**Hand-over after the school visit: classroom drafting table**

The customer equips technical drawing rooms. One pupil works at each table, drawing on a tilting surface on the left with a computer or books on a flat surface beside it. We expect to sell 1,000 a year. It is a mid-priced product: schools compare offers, but they keep furniture for many years.

**Fit**
- Each surface takes an A2 sheet (594 x 420 mm) lengthways.
- The whole table stands in a bay 1,350 mm wide and 700 mm deep.
- Knees must fit underneath.
- Mass at most 33 kg, so that two people can carry it.

**Use**
- The drawing surface goes from flat to at least 40 degrees, with six or more locked positions.
- Lifting it takes no more than 40 N at the rear edge.
- Work height runs from 750 mm or lower to 950 mm or higher, in steps of 30 mm at most. The caretaker sets it with a hex key; pupils must not be able to change it by hand.
- Floors are up to 10 mm out of level.
- Caretakers turn tables over to work on them. Nothing may swing open then.

**Loads**
- Somebody will sit on the flat surface: 700 N, anywhere on it.
- Leaning on the tilted surface: 200 N, straight down.
- A knee against anything that hangs below: 100 N.
- The table must not tip under the first two.

**Surroundings and delivery**
- Dry, heated rooms, daily wiping, kicks and school bags.
- It travels knocked down and is bolted together on site with a hex key.

**Our means**
We have the usual contract-furniture shop: woodworking, sheet metal, tube work, welding and powder coating. Regular suppliers cover castings, plastic mouldings, turned parts, pressings, springs, plating, glass, upholstery and standard hardware.

## Design

**What the loads come to**

The tilting board weighs about 53 N (0.61² x 0.0193 m³ at 750 kg/m³). The worst case for its support is 200 N at the rear edge, 580 mm behind the hinge, at a low tilt. A support 493 mm behind the hinge carries (200 x 580 + 53 x 276) / 493 = 265 N. The corners overhang the feet, so a 700 N sitter on a corner loads one leg with about 1.12 x 700 N and a quarter of the table, 860 N.

**Design decisions**

1. **Two equal tops on one frame.** An A2 sheet needs 594 mm, so each top is 609.6 mm square. With 5 mm between them the table is 1,224 mm long. A narrower flat top would save some board, but equal tops share their bands and hinges.

2. **Open rails, not closed tubes.** Two lipped channels, 63.5 mm deep, 50.8 mm wide and folded from 2 mm S235 steel, join the leg frames. Rectangular tube would be stiffer in twist, but would shut in the connector nuts and the screws into the top. A channel's mouth admits the nuts, and 13 mm holes in its lower flange admit a screwdriver. If the sitter's whole weight falls on one channel near its middle, the moment is about 197 N m. The section modulus at the screw holes is about 6,200 mm³, which gives 32 MPa.

3. **Leg frames welded, rails bolted.** Each pair of 31.75 mm square legs has a 25.4 x 63.5 mm tube brace welded between its upper ends, against sway from front to back. Two connector bolts, 38.1 mm apart, pull each leg against a plate welded into the channel's end, against sway lengthwise. The legs end 1.5 mm below the channels' upper faces. The bolt holes allow about 0.5 mm of movement, so no leg can lift a top.

4. **Height by sliding tubes, without their usual wobble.** Cranked columns cost too much for a setting that is seldom changed. A tube held by a loose cross pin is cheap, but this pair has 2.35 mm of play. With 120 mm of overlap and 260 mm drawn out, the foot could move 2.35 / 120 x 260 = 5 mm. So two 3/8-16 screws pass through the leg and thread into the insert, drawing it flat against the leg's wall. At 8 N m each pulls 8 / (0.2 x 0.0095) = 4.2 kN. At a friction of 0.15 the pair holds 1.26 kN, against 860 N; if it slips, the screws carry the load in shear. Twelve holes at 25.4 mm give eleven heights.

5. **The board is held by shape, not by friction.** A clamped slide would need 265 / 0.15 = 1.8 kN of grip, and would rely on each pupil to tighten it. Instead a steel stay hangs from the board, and its keyholes drop over a stud on the rear channel. More load seats it harder. Eight keyholes lock the top at 3, 6.5, 10, 17.5, 25.5, 33.5, 41.5 and 45 degrees.

6. **The stay is curved.** A straight stay would lean about 20 degrees off its support plate at the steepest tilt. At the stud, 21.5 mm above the plate's lower edge, it would stand nearly 8 mm clear, beyond the stud's 5 mm neck. An arc of 760 mm radius stays within about 3 degrees of the plate at every keyhole.

7. **The stay's edges are stepped for the knee.** A knee at the tip acts 393 mm below the plate's edge: 39 N m. A flat strip 76 x 1.5 mm has a modulus of 28.5 mm³ and would see nearly 1,400 MPa. Stepping both edges 7 mm forward raises the modulus to about 224 mm³, and the stress falls to 175 MPa. DC01 may yield at 140 MPa, so the stay is of HC300LA, which yields at 300 MPa or more.

8. **A spring finds the keyhole.** At 45 degrees the stay's weight pulls it off the plate with about 0.45 N m. A torsion spring of 2.5 mm wire on the pivot pin pushes back with about 1 N m. From flat, the user pulls the stay forward, lifts the board and lets the stay go; then the board settles by about one degree. With the top flat, the stud stands in a plain eye whose edge catches behind its head, so the top stays shut upside down as long as the spring keeps the stay on its plate.

9. **A cable ends the tilt.** It comes taut at 47 degrees. Hooking the last keyhole needs 46, and the stay still lies on its plate at 47.

10. **Laminated MDF tops.** The board is 19.3 mm thick and faced on both sides, so that it stays flat. Between the channels it spans 470 mm. If a 200 mm strip at a free edge carries the sitter alone, the stress is 700 x 470 / 4 / (200 x 19.3² / 6) = 6.6 MPa, against about 18.

**How each family is made at 1,000 a year**

- Channels, end plates, support plate, stay clip and knuckle: laser-cut S235, folded where needed on a press brake with one inside radius of 2 mm. Holes stay clear of the bends.
- Legs, braces and inserts: stock tube, sawn and drilled in jigs. The inserts have 3 mm walls that are tapped directly, then chromed.
- Stay: laser-cut blank of HC300LA, formed, trimmed and pierced in dies, because a brake can't make a step that follows a curve.
- Stud: turned from bar. Spring: coiled wire.
- Tops: routed to size and drilled in one set-up, then edged with 3 mm PVC.
- Welded steel is powder-coated after welding; sliding and pivot fits leave room for the coat.
- Bought: continuous hinges, pivot pin and clip, connector bolts and nuts, screws, glides with their plugs and locknuts, rivet nut, check cable.

**Order of assembly**

1. Weld the stud into the support plate from behind, then the plate across the rear channel's mouth; behind it the stud can no longer be reached.
2. Weld the end plates into the channels, the knuckle to the stay, and the leg frames. Coat them. Then set the cable's rivet nut in the left brace.
3. Bolt the frames to the channels.
4. Press the plugs into the inserts, screw in the glides with their locknuts, slide the inserts into the legs and lock them.
5. Band the tops and screw on their hinges, and the clip under the tilting top.
6. Screw the flat top to both channels. Hook the stay on the stud, put its spring in place and lay the tilting top over them. Then screw both hinges to the front channel.
7. Wind the spring, and fit the pivot pin and its clip. Fit the cable last.
8. For transport, unscrew the cable from the left brace, take the leg frames off and tie the stay forward against its spring.

**Check against the brief**

- Bay 1,350 x 700 mm: met, 1,224 x 610 mm; the tilted top's front edge adds 7 mm to the depth.
- A2 sheet: met, 609.6 mm square.
- Tilt and positions: met, 45 degrees and eight keyholes.
- Lifting force: met by calculation, (53 x 276 + 7 x 493) / 580 = 31 N with the weight of the stay and its fittings, against 40 N.
- Work height: met, 735 to 989 mm with the glides screwed in, in 25.4 mm steps.
- Height set by hex key only: met, a 3/16 in key fits every leg screw. A glide alone would turn by hand and shift its corner by up to 14 mm, so a locknut holds each stem against its plug. Levelling takes a 1/2 in spanner.
- Uneven floor: met, the glides turn out 14 mm with the plug's thread still full.
- Knees: met; 652 mm stays free under the front channel at the lowest setting, and the stay's tip hangs at least 475 mm behind the front edge at the keyholes. The cable's slack hangs beside the left leg frame.
- 700 N on the flat top: met by calculation for bending; how far the open channels twist is to be tested. At the front edge it tips with 700 x 0.049 = 34 N m, against about 75 N m from the table's weight.
- 200 N on the tilted top: met at the stay and stud. The 265 N runs at most 40 mm off the stay's line, which gives 47 MPa against 300; at most 5 mm out on the stud's 6 mm neck it gives 62 MPa against 235. It doesn't tip: 200 x 0.056 = 11 N m at the front edge, against about 69 N m. One stay, 124 mm off the board's centre, lets the outer rear corner twist; that is to be tested.
- Knee, 100 N: met by calculation, 175 MPa against 300 MPa. A kick above about 170 N can still bend the stay. Its forming and the knee load are to be tested.
- Shut when turned over: not yet shown. The parking eye holds the flat top only while the spring keeps the stay on its plate. With the table on its front edge, the stay's weight pulls it off with about 4 x 0.21 = 0.84 N m, against about 0.9 N m from the spring, which must be made stronger.
- Knocked down, assembled with a hex key: met, the eight bolts and the cable's screw in the left brace take the same 3/16 in key. A sheet metal screw there would need a cross-head screwdriver, so the cable has a 1/4-20 socket screw in a rivet nut.
- Mass: met without the damper. Tops 10.8 kg, channels 6.3, legs and braces 7.6, inserts 3.0 and the rest about 2 make about 30 kg, against 33.
- Wiping, kicks and bags: to be tested on the coated and chromed steel and the edge bands.
- Many years of use: not shown; the hinges, keyholes and spring need a cycle test.
- Price: not costed.

**Trade-offs: the first two need a cure, the others I accept**

- Nothing damps the top if it is dropped, and it can crush fingers. A damper that works only downward must join it to the frame; its force has to be worked out, so that the stay still seats.
- At full height a push of about 80 N at the table's edge, from front or back, tips it. The brief asks only that it stand under the two downward loads, and school tables stand loose, so that they can be moved and turned over. But it is a hazard and stays open: the feet must reach further to front and back, for which the bay leaves 83 mm, or the buyer must be asked whether the tables can be anchored.
- At the lowest setting the leg screws end 1.2 mm from the glide's stem, so longer ones must not be fitted.
- The legs have no crush tubes. I estimate that a wall gives at 7 kN, against 3 kN from a hex key; a power driver could dent it.

**Open points**

The model below has no damper yet.

- Release waits for the top damper, a stronger stay spring and a cure for tipping under a push.
- It also waits for the tests named above.

design.py (build123d, millimetres) builds the pieces and their assembly, and ends with product, the parts list, where each made piece names the folder of its shop programs.

FILE: design.py
from math import acos, atan2, cos, degrees, pi, radians, sin, tan

from build123d import *


IN = 25.4

# Tops
TOP, TOP_GAP, FRONT_OVERHANG = 24 * IN, 5, 1.25 * IN
TOP_T = 19.3  # board that is bought laminated: 0.8 maple laminate, 18 core and 0.5 backer
BAND_T, BAND_EASE = 3, 1
CORE = TOP - 2 * BAND_T
TILT = 17.5
TILT_MOST = 47  # the check cable comes taut here

# Leg frames
LEG, LEG_L, TUBE_R = 1.25 * IN, 27 * IN, 3.2
BRACE_W, BRACE_L, APRON = 1 * IN, 20 * IN, 2.5 * IN
TUBE_WALL = 2  # 14 gauge
BOLT_DROPS, BOLT_HOLE = (0.5 * IN, 2 * IN), 9.5
LEG_SINK = 1.5  # below the channels, so that the play of the bolts never lets a leg lift a top off its hinge
BOLT_ZS = [LEG_L + LEG_SINK - drop for drop in BOLT_DROPS]

# Leg inserts and their locks
INSERT, INSERT_R = 1 * IN, 3.2
INSERT_L, STEPS = 15 * IN, 12  # twelve tapped holes give eleven heights
INSERT_WALL = 3  # 11 gauge is tapped as it is, instead of a thinner wall with drawn collars
STEP, FIRST_HOLE, SETTING = 1 * IN, 1.25 * IN, 6  # SETTING holes lie below the lower screw
LOCK_ZS, LOCK_HOLE = (STEP, 2 * STEP), 10
LOCK_D, LOCK_PITCH = 3 / 8 * IN, IN / 16  # 3/8-16 low-head socket screw, tightened to 8 N m
LOCK_L = 3 / 8 * IN  # ends short of the glide's stem, which stands behind the lowest hole
LOCK_HEAD_D, LOCK_HEAD_H = 9 / 16 * IN, 3 / 16 * IN
KEY = 3 / 16 * IN  # every socket takes a 3/16 in hex key
INSERT_SHIFT = (LEG - INSERT) / 2 - TUBE_WALL  # the screws draw the insert flat against the leg's inward wall

# Glides
GLIDE_D, GLIDE_RIM, GLIDE_H = 35, 12, 15.5
STEM_D, STEM_PITCH, STEM_L = 5 / 16 * IN, IN / 18, 37  # 5/16-18 stem
LOCKNUT_W, LOCKNUT_H = IN / 2, 3 / 16 * IN  # on the stem, against the socket's flange, so that no hand turns the glide
SOCKET_FLANGE, SOCKET_L = 1.5, 16
RIB_ZS, RIB_T, RIB_H = (4, 8, 12), 1.2, 1  # the socket's ribs

# Channels
CHANNEL_L, CHANNEL_W, LIP = 44.5 * IN, 2 * IN, 0.5 * IN
SHEET_T, BEND_R = 2, 2  # 14 gauge
END_T, END_PLAY = 3, 0.8  # end plates
CHANNEL_SCREW_XS, DRIVER_HOLE = (40, 270, 500), 13  # to both sides of the middle
SUPPORT_W, SUPPORT_H = 76, 58  # reaches down to the channel's underside

# Fasteners
BOLT_HEAD_D, BOLT_HEAD_H = 17, 2.5
BOLT_D, BOLT_PITCH, BOLT_L, SLEEVE_D, SLEEVE_L = IN / 4, IN / 20, 30, 9, 17  # 1/4-20 connector bolt and nut
SCREW_D, SCREW_L, SCREW_HOLE, PILOT_D, PILOT_DEPTH = 4.8, 16, 5.2, 3.4, 15.5  # No. 10 x 5/8 in screws
WIDE_HOLE = 6.5  # in the channels, where the cores' pilot holes may stray
SHEET_SCREW_L, SHEET_PILOT = 13, 3.8  # No. 10 sheet metal screws for the hinges

# Continuous hinges, one under each top: bought black, and screwed to the coated channel with the top lying on it
HINGE_L, HINGE_END, LEAF_W = 21 * IN, 0.5 * IN, 5 / 8 * IN
HINGE_HOLES, HINGE_PITCH, HINGE_HOLE_AT = 11, 2 * IN, 9.5
LEAF_T, KNUCKLE_R, KNUCKLES, HINGE_PIN = 1, 2.6, 21, 3

# Stay, 16 gauge, and the stud that its keyholes drop onto
STAY_X, STAY_W, STAY_T, STAY_R = -183, 76, 1.5, 760
STAY_TILTS = (3, 6.5, 10, TILT, 25.5, 33.5, 41.5, 45)  # a keyhole for each
KEY_SLOT, KEY_EYE, KEY_L = 7, 15, 9
PARK_RISE = 2  # with the top flat the stud stands in a plain eye, set so far above it that the head swings in freely
EDGE_W, EDGE_RISE, EDGE_R = 16, 7, 3  # the edges are stepped forward in the die instead of hemmed
TIP_L, TIP_FLAT, TIP_PAST = 23, 44, 31
LAP_L, TOP_FLAT = 26, 30  # the stay's flat upper end, under its knuckle: how far below the pivot it begins, and its length
STUD_DROP, STUD_HEAD_D, STUD_HEAD_H, STUD_TIP_D = 42, 11, 3.5, 4  # a cone without a land, on which no slot can perch
STUD_NECK_D, STUD_NECK_L = 6, 5
STUD_BODY_D, STUD_FLANGE_D, STUD_HOLE = 12, 15, 12.3  # the body ends flush with the support plate

# Stay knuckle, clip and pivot pin
PIVOT_Y, PIVOT_DROP, PIN_D, PIN_HOLE, EAR_R = 217, 13, 8, 8.5, 8
YOKE_W, YOKE_L = 72, EAR_R + LAP_L
SIDE_PLAY = 1.5  # each way on the pin, so that the keyholes find the stud
CLIP_W, CLIP_L = YOKE_W + 2 * (SIDE_PLAY + SHEET_T), 70
CLIP_HOLES = [(x, y) for x in (-20, 20) for y in (-18, -50)]
PIN_GRIP, PIN_GROOVE_D, E_CLIP_D, E_CLIP_T = CLIP_W + 1, 7, 14, 0.9  # groove for a DIN 6799 size 7 clip

# Torsion spring on the pivot pin: it lays the stay on the stud with 1 N m, against at most 0.45 N m of its weight
WIRE_D, COIL_R, COILS, COIL_PITCH = 2.5, 6.25, 23, 2.6
SPRING_SPLAY, SPRING_WIND = 8, 135  # each leg's angle to the face it bears on; wound up so far when fitted
SPRING_LEG = (PIVOT_DROP - SHEET_T - (COIL_R + WIRE_D / 2) * cos(radians(SPRING_SPLAY))) / sin(radians(SPRING_SPLAY))

# Check cable
CABLE_D, EYE_D, EYE_HOLE, EYE_T, EYE_NECK, CABLE_BEND, CABLE_INSET = 1.5, 11, 6.6, 1.6, 5, 15, 15
CABLE_SCREW_L, CABLE_HEAD_D, CABLE_HEAD_H = 5 / 8 * IN, 3 / 8 * IN, IN / 4  # 1/4-20 socket head cap screw
RIVET_D, RIVET_HOLE, RIVET_L, RIVET_RIM_D, RIVET_RIM_T = 9.9, 10.1, 12, 13, 0.8  # its rivet nut; the hole leaves room for the coat

# Places
TOP_X = (TOP + TOP_GAP) / 2
INSERT_Z = GLIDE_H + LOCKNUT_H + SOCKET_FLANGE
LEG_Z = INSERT_Z + FIRST_HOLE + SETTING * STEP - LOCK_ZS[0]
FRAME_Z = LEG_Z + LEG_L + LEG_SINK
LEG_X = (CHANNEL_L + LEG) / 2
FRONT = FRONT_OVERHANG - TOP / 2
REAR = FRONT + BRACE_L + 2 * LEG
HINGE_X = CHANNEL_L / 2 - HINGE_END - HINGE_L / 2
HINGE_AT = Vector(0, FRONT - KNUCKLE_R, FRAME_Z - KNUCKLE_R)
STUD_AT = Vector(STAY_X, REAR - CHANNEL_W - SHEET_T, FRAME_Z - STUD_DROP)
BRACE_EYE = Vector(BRACE_W / 2 + RIVET_RIM_T - LEG_X, (FRONT + REAR) / 2, FRAME_Z - LEG_SINK - APRON / 2)
SUPPORT_EDGE = Vector(STAY_X, STUD_AT.Y, FRAME_Z - APRON)
ARC_CENTRE = Vector(0, PIVOT_DROP + EDGE_RISE + STAY_T / 2 - STAY_R, -LAP_L)  # of the stay, from its pivot


def tilted(angle):
    """Carries what lies on the flat left top to that tilt."""
    return Pos(HINGE_AT) * Rot(angle, 0, 0) * Pos(-HINGE_AT)


def pivot(angle):
    return (tilted(angle) * Pos(STAY_X, PIVOT_Y, FRAME_Z - PIVOT_DROP)).position


def on_stud(angle):
    """At that tilt, with its back on the support plate's lower edge: how far along its arc the stay meets the stud, and how it is turned."""
    reach = SUPPORT_EDGE - pivot(angle)
    span, back = ARC_CENTRE.length, STAY_R + STAY_T / 2
    arc = acos((span**2 + back**2 - reach.length**2) / (2 * span * back)) - atan2(LAP_L, -ARC_CENTRE.Y)
    seat = ARC_CENTRE + Vector(0, cos(arc), -sin(arc)) * back
    return arc * STAY_R - (APRON - STUD_DROP), degrees(atan2(reach.Z, reach.Y) - atan2(seat.Z, seat.Y))


SEAT = (KEY_SLOT - STUD_NECK_D) / 2  # the stud's neck bears on the upper end of a slot
KEYHOLES = [on_stud(angle)[0] + SEAT for angle in STAY_TILTS]
PARK = on_stud(0)[0] - PARK_RISE
EYE_LIFT = KEY_L - SEAT  # so far the stay is raised to bring the eye to the stud's head
ARC_L = round(KEYHOLES[-1] + TIP_PAST - TIP_FLAT)
SPRING_TURN = on_stud(TILT)[1] - TILT  # of the knuckle against the clip
COIL_ANGLE = 360 * COILS + 90 - 2 * SPRING_SPLAY - SPRING_TURN
COIL_L = COIL_ANGLE / 360 * COIL_PITCH

# The cable lies in a bow under the tilted top, and is straight from eye to eye at TILT_MOST
EYE_Y = HINGE_AT.Y + (BRACE_EYE.Y - HINGE_AT.Y + (KNUCKLE_R - EYE_T / 2) * sin(radians(TILT))) / cos(radians(TILT))
TOP_EYE = Vector(BRACE_EYE.X + CABLE_INSET, EYE_Y, FRAME_Z)
CABLE_L = ((tilted(TILT_MOST) * Pos(TOP_EYE + (EYE_NECK, 0, -EYE_T / 2))).position - BRACE_EYE - (EYE_T / 2, 0, EYE_NECK)).length

# Screws in the tops, where they lie with both tops flat
HINGE_HOLE_XS = [(k - HINGE_HOLES // 2) * HINGE_PITCH for k in range(HINGE_HOLES)]
HINGE_SCREWS = {side: [(side * HINGE_X + x, HINGE_AT.Y - HINGE_HOLE_AT) for x in HINGE_HOLE_XS[::2]] for side in (-1, 1)}
LEAF_SCREW_XS = [side * HINGE_X + x for side in (-1, 1) for x in HINGE_HOLE_XS[1::2]]  # into the channel, between those in the tops
LEAF_SCREW_DROP = KNUCKLE_R + HINGE_HOLE_AT
CHANNEL_SCREWS = [(x, y) for y in (FRONT + CHANNEL_W / 2, REAR - CHANNEL_W / 2) for x in CHANNEL_SCREW_XS]
CLIP_SCREWS = [(STAY_X + x, PIVOT_Y + y) for x, y in CLIP_HOLES]
FLAT_PILOTS = [(x - TOP_X, y) for x, y in HINGE_SCREWS[1] + CHANNEL_SCREWS]
TILTING_PILOTS = [(x + TOP_X, y) for x, y in HINGE_SCREWS[-1] + CLIP_SCREWS + [(TOP_EYE.X, TOP_EYE.Y)]]


def board(pilots):
    """A top inside its bands, sized and drilled from below after laminating."""
    with BuildPart() as part:
        with BuildSketch():
            Rectangle(CORE, CORE)
        extrude(amount=TOP_T)
        with BuildSketch(), Locations(*pilots):
            Circle(PILOT_D / 2)
        extrude(amount=PILOT_DEPTH, mode=Mode.SUBTRACT)
    return part.part


def make_flat_core():
    return board(FLAT_PILOTS)


def make_tilting_core():
    return board(TILTING_PILOTS)


def band(length):
    """Edge band along x, glued at y = 0, as trimmed flush and eased on its outer edges."""  # its corners are eased by hand
    with BuildPart() as part:
        with BuildSketch(Plane.YZ) as section:
            Rectangle(BAND_T, TOP_T, align=Align.MIN)
            fillet(section.vertices().group_by(Axis.X)[-1], BAND_EASE)
        extrude(amount=length / 2, both=True)
    return part.part


def make_side_band():
    return band(TOP)


def make_front_band():
    return band(CORE)


def make_leg():
    """Stands on z = 0; +y faces the other leg of its frame."""
    with BuildPart() as part:
        with BuildSketch():
            RectangleRounded(LEG, LEG, TUBE_R)
            offset(amount=-TUBE_WALL, mode=Mode.SUBTRACT)
        extrude(amount=LEG_L)
        with Locations(Plane.YZ), Locations(*[(0, z) for z in BOLT_ZS]):
            Hole(BOLT_HOLE / 2)
        with Locations(*[Location((0, LEG / 2, z), (-90, 0, 0)) for z in LOCK_ZS]):
            Hole(LOCK_HOLE / 2, depth=2 * TUBE_WALL)
    return part.part


def make_side_brace():
    with BuildPart() as part:
        with BuildSketch(Plane.XZ):
            RectangleRounded(BRACE_W, APRON, TUBE_R)
            offset(amount=-TUBE_WALL, mode=Mode.SUBTRACT)
        extrude(amount=BRACE_L / 2, both=True)
        with Locations(Plane.YZ.offset(BRACE_W / 2)):  # takes the cable's rivet nut and vents the weld
            Hole(RIVET_HOLE / 2, depth=2 * TUBE_WALL)
    return part.part


def make_leg_insert():
    with BuildPart() as part:
        with BuildSketch():
            RectangleRounded(INSERT, INSERT, INSERT_R)
            offset(amount=-INSERT_WALL, mode=Mode.SUBTRACT)
        extrude(amount=INSERT_L)
        with Locations(*[Location((0, INSERT / 2, FIRST_HOLE + k * STEP), (-90, 0, 0)) for k in range(STEPS)]):
            Hole(LOCK_D / 2, depth=2 * INSERT_WALL)
    return part.part


def make_channel():
    """Lipped channel along x, open toward +y; the origin is on its upper outer edge."""
    with BuildPart() as part:
        with BuildSketch(Plane.YZ), Locations((CHANNEL_W / 2, -APRON / 2)):
            RectangleRounded(CHANNEL_W, APRON, BEND_R + SHEET_T)
            RectangleRounded(CHANNEL_W - 2 * SHEET_T, APRON - 2 * SHEET_T, BEND_R, mode=Mode.SUBTRACT)
            Rectangle(CHANNEL_W, APRON - 2 * LIP, align=(Align.MIN, Align.CENTER), mode=Mode.SUBTRACT)
        extrude(amount=CHANNEL_L / 2, both=True)
        for z, d in ((0, WIDE_HOLE), (SHEET_T - APRON, DRIVER_HOLE)):  # screws above, their driver below
            with Locations(*[(side * x, CHANNEL_W / 2, z) for side in (-1, 1) for x in CHANNEL_SCREW_XS]):
                Hole(d / 2, depth=SHEET_T)
    return part.part


def make_hinge_channel():
    with BuildPart() as part:
        add(make_channel())
        with Locations(Plane.XZ), Locations(*[(x, -LEAF_SCREW_DROP) for x in LEAF_SCREW_XS]):
            Hole(SHEET_PILOT / 2, depth=SHEET_T)
    return part.part


def make_end_plate():
    """Lies in a channel's end against the web and the upper flange; x runs from the web to the lips.
    It is welded inside, along the web and along the half of the flange that the upper nut's head leaves free."""
    inset = 2 * SHEET_T + END_PLAY
    with BuildPart() as part:
        with BuildSketch():
            with Locations((-END_PLAY / 2, END_PLAY / 2)):
                RectangleRounded(CHANNEL_W - inset, APRON - inset, BEND_R + END_PLAY)
            with Locations(*[((LEG - CHANNEL_W) / 2, APRON / 2 - drop) for drop in BOLT_DROPS]):
                Circle(BOLT_HOLE / 2, mode=Mode.SUBTRACT)
        extrude(amount=END_T)
    return part.part


def make_support_plate():
    """Bridges the rear channel's lips; the origin is the stud's hole."""
    with BuildPart() as part:
        with BuildSketch():
            with Locations((0, STUD_DROP - APRON + SUPPORT_H / 2)):
                RectangleRounded(SUPPORT_W, SUPPORT_H, 3)
            Circle(STUD_HOLE / 2, mode=Mode.SUBTRACT)
        extrude(amount=SHEET_T)
    return part.part


def make_catch_stud():
    """Goes through the support plate from behind, where its flange is welded; z = 0 is the plate's face."""
    with BuildPart() as part:
        with BuildSketch(Plane.XZ):
            for d, z0, z1 in ((STUD_FLANGE_D, -2 * SHEET_T, -SHEET_T), (STUD_BODY_D, -SHEET_T, 0), (STUD_NECK_D, 0, STUD_NECK_L)):
                with Locations((0, z0)):
                    Rectangle(d / 2, z1 - z0, align=Align.MIN)
            with Locations((0, STUD_NECK_L)):
                Polygon((0, 0), (STUD_HEAD_D / 2, 0), (STUD_TIP_D / 2, STUD_HEAD_H), (0, STUD_HEAD_H), align=None)
        revolve(axis=Axis.Z)
    return part.part


def along_stay(s):
    """The plane that touches the stay's middle at s along its arc: x across, y up the stay, z forward."""
    return Plane(Pos(ARC_CENTRE) * Rot(-degrees(s / STAY_R), 0, 0) * Pos(0, STAY_R, 0) * Rot(90, 0, 0))


def stay_form(face):
    """The solid behind the stay's front (1) or back (-1) face, untrimmed: a flat tip, the arc and a flat upper end."""
    x, z, far, step_x = -face * STAY_T / 2 * tan(pi / 8), face * STAY_T / 2, STAY_W, STAY_W / 2 - EDGE_W
    with BuildSketch(Plane.XZ) as step:
        Polygon((-far, -far), (far, -far), (far, z + EDGE_RISE), (x + EDGE_RISE / 2, z + EDGE_RISE), (x - EDGE_RISE / 2, z), (-far, z), align=None)
        for level, radius in ((z, EDGE_R - z), (z + EDGE_RISE, EDGE_R + z)):
            fillet(step.vertices().sort_by_distance((x, level))[0], radius)
    with BuildPart() as tip:
        Box(far, far, 2 * far, align=(Align.MIN, Align.MAX, Align.CENTER))
        for turn in (0, 45):  # the step runs along the stay, and then out to its edge
            extrude(Pos(step_x, TIP_L + EDGE_W - TIP_FLAT) * Rot(0, 0, turn) * step.sketch, 2 * far, both=True, mode=Mode.INTERSECT)
        mirror(about=Plane.YZ)
    section = tip.faces().sort_by(Axis.Y)[-1]
    with BuildPart() as form:
        add(along_stay(ARC_L) * tip.part)
        revolve(along_stay(0) * section, Axis(ARC_CENTRE, (-1, 0, 0)), degrees(ARC_L / STAY_R))
        extrude(along_stay(0) * section, far, dir=(0, 0, 1))
    return form.part


def in_die(s, y=0):
    """Where the point y above s on the stay lies, seen along the die's stroke."""
    return along_stay(ARC_L / 2).to_local_coords(along_stay(s).from_local_coords((0, y, 0))).Y


def make_stay():
    """Hangs from its pivot, the x axis, and curves forward; it is trimmed and pierced along the die's stroke."""
    side = [(STAY_W / 2, in_die(0, TOP_FLAT)), (STAY_W / 2, in_die(ARC_L, TIP_L - TIP_FLAT))]
    with BuildPart() as part:
        add(stay_form(1) - stay_form(-1))
        with BuildSketch(along_stay(ARC_L / 2)) as outline:
            with BuildLine():
                Polyline(*[(-x, y) for x, y in side[::-1]], *side)
                ThreePointArc(side[-1], (0, in_die(ARC_L, -TIP_FLAT)), (-STAY_W / 2, side[-1][1]))
            make_face()
            fillet(outline.vertices(), 2)
            with Locations(*[(0, in_die(s)) for s in KEYHOLES]):
                SlotCenterPoint((0, -KEY_L / 2), (0, 0), KEY_SLOT, mode=Mode.SUBTRACT)
                with Locations((0, -KEY_L)):
                    Circle(KEY_EYE / 2, mode=Mode.SUBTRACT)
            with Locations((0, in_die(PARK))):
                Circle(KEY_EYE / 2, mode=Mode.SUBTRACT)
        extrude(amount=STAY_W, both=True, mode=Mode.INTERSECT)
    return part.part


def yoke(width, length):
    """A U with its back on z = 0 and the pivot pin through its ears; the origin is over the pivot."""
    with BuildPart() as part:
        with BuildSketch(Plane.XZ.offset(-EAR_R)), Locations((0, -2 * PIVOT_DROP)):
            RectangleRounded(width, 4 * PIVOT_DROP, BEND_R + SHEET_T)
            offset(amount=-SHEET_T, mode=Mode.SUBTRACT)
        extrude(amount=length)
        with BuildSketch(Plane.YZ) as side:
            with Locations((EAR_R, 0)):
                Rectangle(length, PIVOT_DROP + EAR_R, align=Align.MAX)
            fillet(side.vertices().group_by(Axis.Y)[0], EAR_R)
            with Locations((0, -PIVOT_DROP)):
                Circle(PIN_HOLE / 2, mode=Mode.SUBTRACT)
        extrude(amount=width, both=True, mode=Mode.INTERSECT)
    return part.part


def make_stay_knuckle():
    """Bridges the stay's two raised edges at its upper end."""
    return yoke(YOKE_W, YOKE_L)


def make_stay_clip():
    """Screwed under the tilting top, with an ear on each side of the stay's knuckle."""
    with BuildPart() as part:
        add(yoke(CLIP_W, CLIP_L))
        with Locations(*CLIP_HOLES):
            Hole(SCREW_HOLE / 2)
    return part.part


def spring_legs():
    """Where each leg leaves the coil, with z along the leg: one forward to the clip, one down to the knuckle."""
    return [Plane(Rot(-SPRING_SPLAY, 0, 0) * Pos(COIL_L / 2, 0, COIL_R) * Rot(90, 0, 0)),
            Plane(Rot(SPRING_SPLAY + SPRING_TURN, 0, 0) * Pos(-COIL_L / 2, COIL_R, 0) * Rot(180, 0, 0))]


def make_stay_spring():
    with BuildPart() as part:
        with BuildSketch(), Locations((0, COIL_R)):
            Rectangle(COIL_L + WIRE_D + 0.1, WIRE_D + 0.1)
        revolve(axis=Axis.X)
        with BuildSketch(*spring_legs()):
            Circle(WIRE_D / 2)
        extrude(amount=SPRING_LEG)
    return part.part


# Bought parts

def turned(*corners):
    """A round part from the corners (r, z) of its half section."""
    with BuildPart() as part:
        with BuildSketch(Plane.XZ):
            Polygon(*corners, align=None)
        revolve(axis=Axis.Z)
    return part.part


def socketed(body, top, depth):
    with BuildPart() as part:
        add(body)
        with BuildSketch(Plane.XY.offset(top)):
            RegularPolygon(KEY / 2, 6, major_radius=False)
        extrude(amount=-depth, mode=Mode.SUBTRACT)
    return part.part

def leaf(first):
    """A hinge leaf that hangs down from the x axis; it has every second knuckle, from the first given."""
    pitch = HINGE_L / KNUCKLES
    with BuildPart() as part:
        with BuildSketch(Plane.YZ):
            Circle(KNUCKLE_R)
            with Locations((KNUCKLE_R, 0)):
                Rectangle(LEAF_T, LEAF_W, align=Align.MAX)
            Circle(HINGE_PIN / 2 + 0.1, mode=Mode.SUBTRACT)
        extrude(amount=HINGE_L / 2, both=True)
        with Locations(*[((k - KNUCKLES // 2) * pitch, 0, 0) for k in range(1 - first, KNUCKLES, 2)]):
            Box(pitch + 0.4, 2 * KNUCKLE_R + 1, 2 * KNUCKLE_R + 1, mode=Mode.SUBTRACT)
        with Locations(Plane.XZ), Locations(*[(x, -HINGE_HOLE_AT) for x in HINGE_HOLE_XS]):
            Hole(SCREW_HOLE / 2)
    return part.part


def make_fixed_leaf():
    with BuildPart() as part:
        add(leaf(0))
        Cylinder(HINGE_PIN / 2, HINGE_L, rotation=(0, 90, 0))
        with Locations(*[(side * (HINGE_L / 2 - 2), 0, 0) for side in (-1, 1)]):  # the pin is staked at both ends
            Cylinder(KNUCKLE_R - 0.5, 4, rotation=(0, 90, 0))
    return part.part


def make_top_leaf():
    return mirror(leaf(1), Plane((0, 0, 0), z_dir=(0, 1, -1)))


def bolt_head():
    r = BOLT_HEAD_D / 2
    return [(r, 0), (r, 1), (r - 1.5, BOLT_HEAD_H - 0.4), (r / 2, BOLT_HEAD_H), (0, BOLT_HEAD_H)]

def make_connector_bolt():
    shank = [(0, -BOLT_L), (BOLT_D / 2, -BOLT_L), (BOLT_D / 2, -10), (SLEEVE_D / 2, -8), (SLEEVE_D / 2, 0)]
    return socketed(turned(*shank, *bolt_head()), BOLT_HEAD_H, 4)


def make_connector_nut():
    sleeve = [(0, -2), (BOLT_D / 2, -2), (BOLT_D / 2, -SLEEVE_L), (SLEEVE_D / 2, -SLEEVE_L), (SLEEVE_D / 2, 0)]
    return socketed(turned(*sleeve, *bolt_head()), BOLT_HEAD_H, 3.5)


def make_set_screw():
    r, head = LOCK_D / 2, LOCK_HEAD_D / 2
    return socketed(turned((0, -LOCK_L), (r, -LOCK_L), (r, 0), (head, 0), (head, LOCK_HEAD_H - 1), (head - 1, LOCK_HEAD_H), (0, LOCK_HEAD_H)), LOCK_HEAD_H, 3)


def make_glide():
    with BuildPart() as part:
        add(turned((0, 0), (GLIDE_D / 2 - 2, 0), (GLIDE_D / 2 - 1, 3), (GLIDE_D / 2, 3), (GLIDE_D / 2, GLIDE_RIM), (12, GLIDE_RIM),
                   (7, GLIDE_H), (STEM_D / 2, GLIDE_H), (STEM_D / 2, GLIDE_H + STEM_L), (0, GLIDE_H + STEM_L)))
        fillet(part.edges().filter_by(GeomType.CIRCLE).group_by(SortBy.RADIUS)[-1], 0.9)
    return part.part


def make_locknut():
    with BuildPart() as part:
        with BuildSketch():
            RegularPolygon(LOCKNUT_W / 2, 6, major_radius=False)
            Circle(STEM_D / 2, mode=Mode.SUBTRACT)
        extrude(amount=LOCKNUT_H)
    return part.part


def make_glide_socket():
    bore = INSERT - 2 * INSERT_WALL
    with BuildPart() as part:
        with BuildSketch():
            RectangleRounded(INSERT, INSERT, INSERT_R)
        extrude(amount=-SOCKET_FLANGE)
        with BuildSketch():
            RectangleRounded(bore - 2 * RIB_H, bore - 2 * RIB_H, INSERT_R - RIB_H)
        extrude(amount=SOCKET_L)
        with BuildSketch(*[Plane.XY.offset(z) for z in RIB_ZS]):
            RectangleRounded(bore, bore, INSERT_R)  # as bent over in the tube; free, they stand 0.4 a side prouder
        extrude(amount=RIB_T)
        Hole(STEM_D / 2)
    return part.part


def pan_screw(length):
    r = SCREW_D / 2
    with BuildPart() as part:
        add(turned((0, -length), (0.5, -length), (r, 3.8 - length), (r, 0), (4.55, 0), (4.55, 2.3), (3, 4), (0, 4)))
        with Locations((0, 0, 4)):
            Box(4.6, 1, 5, mode=Mode.SUBTRACT)
            Box(1, 4.6, 5, mode=Mode.SUBTRACT)
    return part.part


def make_pivot_pin():
    r, groove, lip, end = PIN_D / 2, PIN_GROOVE_D / 2, PIN_GRIP + E_CLIP_T + 0.05, PIN_GRIP + 5
    return turned((0, 3), (r + 3, 3), (r + 3, 0), (r, 0), (r, -PIN_GRIP), (groove, -PIN_GRIP), (groove, -lip), (r, -lip), (r, -end), (0, -end))


def make_e_clip():
    with BuildPart() as part:
        with BuildSketch():
            Circle(E_CLIP_D / 2)
            Circle(PIN_GROOVE_D / 2, mode=Mode.SUBTRACT)
            Rectangle(E_CLIP_D, 0.82 * PIN_GROOVE_D, align=(Align.MIN, Align.CENTER), mode=Mode.SUBTRACT)
        extrude(amount=E_CLIP_T)
    return part.part


def make_cable_screw():
    r, head = BOLT_D / 2, CABLE_HEAD_D / 2
    return socketed(turned((0, -CABLE_SCREW_L), (r, -CABLE_SCREW_L), (r, 0), (head, 0), (head, CABLE_HEAD_H), (0, CABLE_HEAD_H)), CABLE_HEAD_H, 3)


def make_rivet_nut():
    """As it goes in, without the bulge that setting raises behind the brace's wall; z = 0 is its rim's face."""
    r, body, rim = BOLT_D / 2, RIVET_D / 2, RIVET_RIM_D / 2
    return turned((r, -RIVET_L), (body, -RIVET_L), (body, -RIVET_RIM_T), (rim, -RIVET_RIM_T), (rim, 0), (r, 0))


def make_check_cable():
    """Wire rope with an eye at each end, as it lies slack; the origin is the eye's seat on the rivet nut."""
    seat = Pos(-BRACE_EYE) * tilted(TILT) * Pos(TOP_EYE)
    end = (seat * Pos(0, 0, -EYE_T / 2)).position
    x0, rise = EYE_T / 2, EYE_D + CABLE_BEND
    x1 = (CABLE_L + 2 * EYE_NECK + x0 + end.X - end.Z + 3 * (2 - pi / 2) * CABLE_BEND) / 2
    with BuildPart() as part:
        with BuildLine() as rope:
            FilletPolyline((x0, 0, EYE_NECK), (x0, 0, rise), (x1, 0, rise), (x1, 0, end.Z), (end.X + EYE_NECK, 0, end.Z), radius=CABLE_BEND)
        with BuildSketch(Plane(rope.line @ 0, z_dir=rope.line % 0)):
            Circle(CABLE_D / 2)
        sweep()
        with BuildSketch(Plane.YZ, Plane(seat).offset(-EYE_T)):
            Circle(EYE_D / 2)
            Circle(EYE_HOLE / 2, mode=Mode.SUBTRACT)
        extrude(amount=EYE_T)
    return part.part


if __name__ == "__main__":
    lift = tilted(TILT)
    tops = [lift * Pos(-TOP_X, 0, FRAME_Z), Pos(TOP_X, 0, FRAME_Z)]
    hinges = [Pos(HINGE_AT) * Pos(side * HINGE_X, 0, 0) for side in (-1, 1)]
    channels = [Pos(0, FRONT, FRAME_Z), Pos(0, REAR, FRAME_Z) * Rot(0, 0, 180)]
    corners = [(side, y, inward) for side in (-1, 1) for y, inward in ((FRONT + LEG / 2, 1), (REAR - LEG / 2, -1))]
    legs = [Pos(side * LEG_X, y, 0) * Rot(0, 0, 90 - 90 * inward) for side, y, inward in corners]
    feet = [leg * Pos(0, INSERT_SHIFT, 0) for leg in legs]
    locks = [leg * Pos(0, LEG / 2, LEG_Z + z) * Rot(-90, 0, 0) for leg in legs for z in LOCK_ZS]
    bolts = [Pos(side * LEG_X, y, FRAME_Z - drop) * Rot(0, 90 * side, 0) for side, y, _ in corners for drop in BOLT_DROPS]
    plates = [channel * Pos(x, CHANNEL_W / 2, -APRON / 2) * Rot(90, 90, 0) for channel in channels for x in (-CHANNEL_L / 2, CHANNEL_L / 2 - END_T)]
    clip_at = lift * Pos(STAY_X, PIVOT_Y, FRAME_Z)
    stay_at = Pos(pivot(TILT)) * Rot(on_stud(TILT)[1], 0, 0)
    spring_at = clip_at * Pos(0, 0, -PIVOT_DROP)
    pin_at = clip_at * Pos(CLIP_W / 2, 0, -PIVOT_DROP) * Rot(0, 90, 0)
    upward = Rot(180, 0, 0)
    screws = [*[lift * Pos(x, y, FRAME_Z - LEAF_T) * upward for x, y in HINGE_SCREWS[-1]],
              *[lift * Pos(x, y, FRAME_Z - SHEET_T) * upward for x, y in CLIP_SCREWS],
              lift * Pos(TOP_EYE) * Pos(0, 0, -EYE_T) * upward,
              *[Pos(x, y, FRAME_Z - LEAF_T) * upward for x, y in HINGE_SCREWS[1]],
              *[Pos(x, y, FRAME_Z - SHEET_T) * upward for x, y in CHANNEL_SCREWS]]

    leg, insert, brace, end_plate = make_leg(), make_leg_insert(), make_side_brace(), make_end_plate()
    side_band, front_band = make_side_band(), make_front_band()
    fixed_leaf, top_leaf, bolt, nut = make_fixed_leaf(), make_top_leaf(), make_connector_bolt(), make_connector_nut()
    set_screw, socket, glide, locknut = make_set_screw(), make_glide_socket(), make_glide(), make_locknut()
    screw, sheet_screw = pan_screw(SCREW_L), pan_screw(SHEET_SCREW_L)

    assembly = Compound(children=[
        channels[0] * make_hinge_channel(),  # Hinge channel-1
        channels[1] * make_channel(),  # Channel-1
        *[place * end_plate for place in plates],  # End plate
        Pos(STUD_AT) * Pos(0, SHEET_T, 0) * Rot(90, 0, 0) * make_support_plate(),  # Support plate-1
        Pos(STUD_AT) * Rot(90, 0, 0) * make_catch_stud(),  # Catch stud-1
        *[place * Pos(0, 0, LEG_Z) * leg for place in legs],  # Leg
        *[Pos(side * LEG_X, BRACE_EYE.Y, BRACE_EYE.Z) * Rot(0, 0, 90 + 90 * side) * brace for side in (-1, 1)],  # Side brace
        *[place * set_screw for place in locks],  # Set screw
        *[place * Pos(0, 0, INSERT_Z) * insert for place in feet],  # Leg insert
        *[place * Pos(0, 0, INSERT_Z) * socket for place in feet],  # Glide socket
        *[place * glide for place in feet],  # Glide
        *[place * Pos(0, 0, GLIDE_H) * locknut for place in feet],  # Locknut
        *[place * Pos(0, 0, LEG / 2) * bolt for place in bolts],  # Connector bolt
        *[place * upward * Pos(0, 0, LEG / 2 + END_T) * nut for place in bolts],  # Connector nut
        *[place * fixed_leaf for place in hinges],  # Fixed leaf
        *[place * top_leaf for place in (lift * hinges[0], hinges[1])],  # Top leaf
        *[Pos(x, FRONT - LEAF_T, FRAME_Z - LEAF_SCREW_DROP) * Rot(90, 0, 0) * sheet_screw for x in LEAF_SCREW_XS],  # Hinge screw
        tops[0] * make_tilting_core(),  # Tilting core-1
        tops[1] * make_flat_core(),  # Flat core-1
        *[top * Rot(0, 0, a) * Pos(0, CORE / 2, 0) * front_band for top in tops for a in (0, 180)],  # Front band
        *[top * Rot(0, 0, a) * Pos(0, CORE / 2, 0) * side_band for top in tops for a in (90, 270)],  # Side band
        clip_at * make_stay_clip(),  # Stay clip-1
        stay_at * make_stay(),  # Stay-1
        stay_at * Pos(0, PIVOT_DROP, 0) * Rot(-90, 0, 180) * make_stay_knuckle(),  # Stay knuckle-1
        spring_at * make_stay_spring(),  # Stay spring-1
        pin_at * make_pivot_pin(),  # Pivot pin-1
        pin_at * Pos(0, 0, -PIN_GRIP - E_CLIP_T) * make_e_clip(),  # E-clip-1
        *[place * screw for place in screws],  # Wood screw
        Pos(BRACE_EYE) * make_check_cable(),  # Check cable-1
        Pos(BRACE_EYE) * Pos(EYE_T, 0, 0) * Rot(0, 90, 0) * make_cable_screw(),  # Cable screw-1
        Pos(BRACE_EYE) * Rot(0, 90, 0) * make_rivet_nut(),  # Rivet nut-1
    ])

    def copies(name, *numbers):
        return [f"{name}-{n}" for n in numbers]

    def made(folder, material, finish):
        return {"folder": folder, "material": material, "finish": finish}

    def thread(male, d, pitch, z0, z1):
        return [{"male": male, "d": d, "pitch": pitch, "from": [0, 0, z0], "to": [0, 0, z1]}]

    def axis_of(place):
        return {"at": place.position, "axis": -Plane(place).z_dir}

    def panel(n, kind):
        """The copies of one top: core, then the bands that are glued on it."""
        return [f"{kind} core-1", *copies("Front band", 2 * n - 1, 2 * n), *copies("Side band", 2 * n - 1, 2 * n)]

    def panel_steps(n, kind, top, screws):
        """Banded, then its hinge is screwed on."""
        core, *bands = panel(n, kind)
        axes = Plane(top)
        return [{"put": [core]},
                *[{"put": [band], "from": way, "travel": 30} for band, way in zip(bands, (axes.y_dir, -axes.y_dir, -axes.x_dir, axes.x_dir))],
                {"put": [f"Fixed leaf-{n}", f"Top leaf-{n}"], "from": -axes.z_dir, "travel": 30},
                {"put": copies("Wood screw", *screws), "from": -axes.z_dir, "travel": 60}]

    def leg_frame_steps(n):
        return [{"put": [f"Side brace-{n}"]},
                {"put": [f"Leg-{2 * n - 1}"], "from": [0, -1, 0], "travel": 40},
                {"put": [f"Leg-{2 * n}"], "from": [0, 1, 0], "travel": 40}]

    def foot_steps(k):
        return [{"group": f"foot {k}", "steps": [{"put": [f"Leg insert-{k}"]},
                                                 {"put": [f"Glide socket-{k}"], "from": DOWN, "travel": 30},
                                                 {"put": [f"Locknut-{k}"], "from": DOWN, "travel": 30},
                                                 {"put": [f"Glide-{k}"], "from": DOWN, "travel": 50}]},
                {"put": [f"@foot {k}"], "from": DOWN, "travel": INSERT_L},
                {"put": copies("Set screw", 2 * k - 1, 2 * k), "from": [0, corners[k - 1][2], 0], "travel": 20}]

    def nut_step(k):
        """In at the channel's mouth, then along it into the leg."""
        side, _, inward = corners[(k - 1) // 2]
        return {"put": [f"Connector nut-{k}"], "path": [[-45 * side, 0, 0], [0, 0, BOLT_DROPS[(k - 1) % 2] - APRON / 2], [0, 60 * inward, 0]]}

    def swing(angle):
        """The stay joint's value that lays the stay on the stud at that tilt."""
        return angle - on_stud(angle)[1] + SPRING_TURN

    DOWN, FOUR, BLACK, STEEL = [0, 0, -1], (1, 2, 3, 4), "black paint", "mild steel S235"
    UNDER = -Plane(lift).z_dir
    UNHOOK = 1  # the tilt that lifts an eye to the stud's head
    TIP_LEAD = 0.2  # at the last keyhole the stay's flat tip meets the support plate so much sooner than its arc would
    CLEAR, STAY_MOST = 15, 66.9  # the stay passes the stud at every tilt; its tip meets the hinge channel
    STEEPEST, UNSCREWED = STAY_TILTS[-1], -9 * 360
    HINGE = {"bought": "continuous hinge 1 1/4 x 21 in, black finish", "material": "steel DC01", "finish": BLACK}
    clip_tip, knuckle_tip = [(spring_at * leg.offset(SPRING_LEG).location).position for leg in spring_legs()]

    product = {
        "name": "Split-top drafting table",
        "yearly": 1000,
        "pieces": {
            "Channel": made("channel", STEEL, BLACK),
            "Hinge channel": made("hinge_channel", STEEL, BLACK),
            "End plate": made("end_plate", STEEL, BLACK),
            "Support plate": made("support_plate", STEEL, BLACK),
            "Catch stud": made("catch_stud", STEEL, BLACK),
            "Leg": made("leg", STEEL, BLACK),
            "Side brace": made("side_brace", STEEL, BLACK),
            "Leg insert": made("leg_insert", STEEL, "chrome"),
            "Stay": made("stay", "steel HC300LA", BLACK),
            "Stay knuckle": made("stay_knuckle", STEEL, BLACK),
            "Stay clip": made("stay_clip", STEEL, BLACK),
            "Stay spring": made("stay_spring", "spring steel", "blackened steel"),
            "Tilting core": made("tilting_core", "MDF", "maple"),
            "Flat core": made("flat_core", "MDF", "maple"),
            "Front band": made("front_band", "PVC", "maple"),
            "Side band": made("side_band", "PVC", "maple"),
            "Fixed leaf": HINGE,
            "Top leaf": HINGE,
            "Connector bolt": {"bought": "connector bolt 1/4-20 x 30, locking patch", "material": "steel", "finish": "blackened steel", "threads": thread(True, BOLT_D, BOLT_PITCH, -10, -BOLT_L)},
            "Connector nut": {"bought": "connector sleeve nut 1/4-20 x 17", "material": "steel", "finish": "blackened steel", "threads": thread(False, BOLT_D, BOLT_PITCH, -2, -SLEEVE_L)},
            "Set screw": {"bought": "low-head socket screw 3/8-16 x 3/8", "material": "steel", "finish": "blackened steel", "threads": thread(True, LOCK_D, LOCK_PITCH, 0, -LOCK_L)},
            # a plated steel cap with a nylon sole
            "Glide": {"bought": "levelling glide 35, stem 5/16-18 x 37", "material": "steel", "finish": "nickel", "grams": 37, "threads": thread(True, STEM_D, STEM_PITCH, GLIDE_H, GLIDE_H + STEM_L)},
            "Glide socket": {"bought": "ribbed plug 5/16-18 for 1 in square tube, 11 gauge", "material": "PA6", "finish": "grey plastic", "threads": thread(False, STEM_D, STEM_PITCH, -SOCKET_FLANGE, SOCKET_L)},
            "Locknut": {"bought": "hex jam nut 5/16-18", "material": "steel", "finish": "zinc steel", "threads": thread(False, STEM_D, STEM_PITCH, 0, LOCKNUT_H)},
            "Pivot pin": {"bought": "grooved clevis pin 8 x 85", "material": "steel", "finish": "zinc steel"},
            "E-clip": {"bought": "DIN6799 7"},
            "Wood screw": {"bought": "TAPPING 4.8x16"},  # a No. 10 x 5/8 in pan head with a wood thread
            "Hinge screw": {"bought": "TAPPING 4.8x13", "finish": "blackened steel"},
            "Cable screw": {"bought": "socket head cap screw 1/4-20 x 5/8", "material": "steel", "finish": "blackened steel", "threads": thread(True, BOLT_D, BOLT_PITCH, 0, -CABLE_SCREW_L)},
            "Rivet nut": {"bought": "flat-head rivet nut 1/4-20", "material": "steel", "finish": "zinc steel", "threads": thread(False, BOLT_D, BOLT_PITCH, -5, -RIVET_L)},
            # stainless 7 x 7 wire rope
            "Check cable": {"bought": f"wire rope lanyard 1.5 x {CABLE_L + 2 * EYE_NECK:.0f} with two eyes", "material": "steel cord", "finish": "stainless steel", "flexible": True},
        },
        "bodies": {
            "frame": ["Hinge channel-1"],
            "top": [*panel(1, "Tilting"), "Top leaf-1", "Stay clip-1", "Pivot pin-1", "E-clip-1", "Stay spring-1", *copies("Wood screw", *range(1, 12))],
            "stay": ["Stay-1", "Stay knuckle-1"],
            **{f"insert {k}": [f"Leg insert-{k}", f"Glide socket-{k}"] for k in FOUR},
            **{f"glide {k}": [f"Glide-{k}", f"Locknut-{k}"] for k in FOUR},
            **{f"screw {k}": [f"Set screw-{k}"] for k in range(1, 9)},
        },
        "joins": [  # all welds are MIG
            ["Stay knuckle-1", "Stay-1", "weld"],
            *[[f"End plate-{k}", "Hinge channel-1" if k < 3 else "Channel-1", "weld"] for k in FOUR],
            ["Support plate-1", "Channel-1", "weld"],
            ["Catch stud-1", "Support plate-1", "weld"],
            *[[f"Leg-{k}", f"Side brace-{(k + 1) // 2}", "weld"] for k in FOUR],
            *[[f"Glide socket-{k}", f"Leg insert-{k}", "press"] for k in FOUR],
            ["Rivet nut-1", "Side brace-1", "press"],
            *[[band, core, "glue"] for core, *bands in (panel(1, "Tilting"), panel(2, "Flat")) for band in bands],
        ],
        "joints": [
            {"name": "tilt", "type": "hinge", "on": "frame", "moves": "top", "at": hinges[0].position, "axis": [1, 0, 0],
             "range": [-TILT, TILT_MOST - TILT], "after": {"stay": CLEAR}, "holds_by": ["Stay-1", "Catch stud-1"]},
            # a hand pulls the stay forward, and its spring lays it back on the support plate: furthest with the top flat
            {"name": "stay", "type": "hinge", "on": "top", "moves": "stay", "at": pivot(TILT), "axis": [-1, 0, 0],
             "range": [swing(0), STAY_MOST], "after": {"tilt": -TILT}},
            *[{"name": f"lock {k}", "type": "screw", "on": f"insert {(k + 1) // 2}", "moves": f"screw {k}", **axis_of(place), "pitch": LOCK_PITCH,
               "range": [UNSCREWED, 0], "comes_out": True} for k, place in enumerate(locks, 1)],
            # the table is lifted or turned over for these; past its last setting an insert slides on and comes out
            *[{"name": f"height {k}", "type": "slide", "on": "frame", "moves": f"insert {k}", **axis_of(place),
               "range": [GLIDE_RIM - LEG_Z, (STEPS - 2 - SETTING) * STEP], "comes_out": True,
               "after": {f"lock {2 * k - 1}": UNSCREWED, f"lock {2 * k}": UNSCREWED},
               "holds_by": [f"Leg insert-{k}", f"Leg-{k}"]} for k, place in enumerate(feet, 1)],
            # a spanner frees each locknut first, and then sets it back against its plug
            *[{"name": f"level {k}", "type": "screw", "on": f"insert {k}", "moves": f"glide {k}", **axis_of(place), "pitch": STEM_PITCH,
               "range": [0, 24 * 360], "comes_out": True} for k, place in enumerate(feet, 1)],
        ],
        "stops": [{"joint": "stay", "at": swing(0), "between": ["Stay-1", "Support plate-1"]},
                  {"joint": "stay", "at": STAY_MOST, "between": ["Stay-1", "Hinge channel-1"]},
                  {"joint": "tilt", "at": -TILT, "between": ["Tilting core-1", "Channel-1"]},
                  *[{"joint": f"height {k}", "at": GLIDE_RIM - LEG_Z, "between": [f"Glide-{k}", f"Leg-{k}"]} for k in FOUR]],
        "springs": [{"copy": "Stay spring-1", "from": ["top", clip_tip], "to": ["stay", knuckle_tip]}],
        "slings": [["Check cable-1", "frame", "top"]],

        "order": [
            {"put": ["Hinge channel-1"]},
            {"put": ["End plate-1"], "from": [-1, 0, 0], "travel": 20},
            {"put": ["End plate-2"], "from": [1, 0, 0], "travel": 20},
            {"group": "left frame", "steps": [*leg_frame_steps(1), {"put": ["Rivet nut-1"], "from": [1, 0, 0], "travel": 20}]},
            {"put": ["@left frame"], "from": [-1, 0, 0], "travel": 40},
            {"group": "rear", "steps": [
                {"put": ["Support plate-1"]},
                {"put": ["Catch stud-1"], "from": [0, 1, 0], "travel": 20},
                {"put": ["Channel-1"], "from": [0, 1, 0], "travel": 20},
                {"put": ["End plate-3"], "from": [1, 0, 0], "travel": 20},
                {"put": ["End plate-4"], "from": [-1, 0, 0], "travel": 20}]},
            {"put": ["@rear"], "from": [0, 1, 0], "travel": 80},
            {"group": "right frame", "steps": leg_frame_steps(2)},
            {"put": ["@right frame"], "from": [1, 0, 0], "travel": 40},
            *[nut_step(k) for k in range(1, 9)],
            {"put": copies("Connector bolt", 1, 2, 3, 4), "from": [-1, 0, 0], "travel": 40},
            {"put": copies("Connector bolt", 5, 6, 7, 8), "from": [1, 0, 0], "travel": 40},
            *[step for k in FOUR for step in foot_steps(k)],
            {"group": "flat top", "steps": panel_steps(2, "Flat", tops[1], range(12, 18))},
            {"put": ["@flat top"], "from": [0, 0, 1], "travel": 40},
            {"put": copies("Wood screw", *range(18, 24)), "from": DOWN, "travel": 90},
            {"group": "stay", "steps": [{"put": ["Stay-1"]}, {"put": ["Stay knuckle-1"], "from": [0, -1, 0], "travel": 30}]},
            {"put": ["@stay"], "path": [[0, 0, EYE_LIFT], [0, -150, 0]]},
            {"put": ["Stay spring-1"], "from": [0, -1, 0], "travel": 40},
            {"group": "tilting top", "steps": [
                *panel_steps(1, "Tilting", tops[0], range(1, 7)),
                {"put": ["Stay clip-1"], "from": UNDER, "travel": 30},
                {"put": copies("Wood screw", *range(7, 11)), "from": UNDER, "travel": 40}]},
            {"put": ["@tilting top"], "from": -UNDER, "travel": 60},
            {"put": copies("Hinge screw", *range(1, 11)), "path": [[0, -15, 0], [0, 0, -60]]},
            {"put": ["Pivot pin-1"], "from": [1, 0, 0], "travel": 100},
            {"put": ["E-clip-1"], "from": -UNDER, "travel": 15},
            {"put": ["Check cable-1"], "from": [1, 0, 0], "travel": 30},
            {"put": ["Wood screw-11"], "from": UNDER, "travel": 30},
            {"put": ["Cable screw-1"], "from": [1, 0, 0], "travel": 20},
        ],
        "show": [
            {"move": {"tilt": UNHOOK, "stay": swing(TILT + UNHOOK)}, "seconds": 0.3},
            {"move": {"stay": CLEAR}, "seconds": 0.5},
            {"move": {"tilt": -TILT}, "seconds": 1.2},
            {"move": {"stay": swing(0)}, "seconds": 0.6},
            {"move": {"stay": CLEAR}, "seconds": 0.6},
            {"move": {"tilt": STEEPEST - TILT + UNHOOK}, "seconds": 1.8},
            {"move": {"stay": swing(STEEPEST + UNHOOK) + TIP_LEAD}, "seconds": 0.5},
            {"move": {"tilt": STEEPEST - TILT + TIP_LEAD / 2, "stay": swing(STEEPEST) + TIP_LEAD}, "seconds": 0.7},
        ],
        "carries": [{"on": ["Flat core-1"], "newtons": 700}, {"on": ["Tilting core-1"], "newtons": 200}],
        "spec": {"size": [48 * IN, 24 * IN, None],
                 "loads": [{"on": "Stay-1", "newtons": 100, "way": [0, 1, 0], "at": (stay_at * along_stay(ARC_L).location).position}]},  # a knee
    }
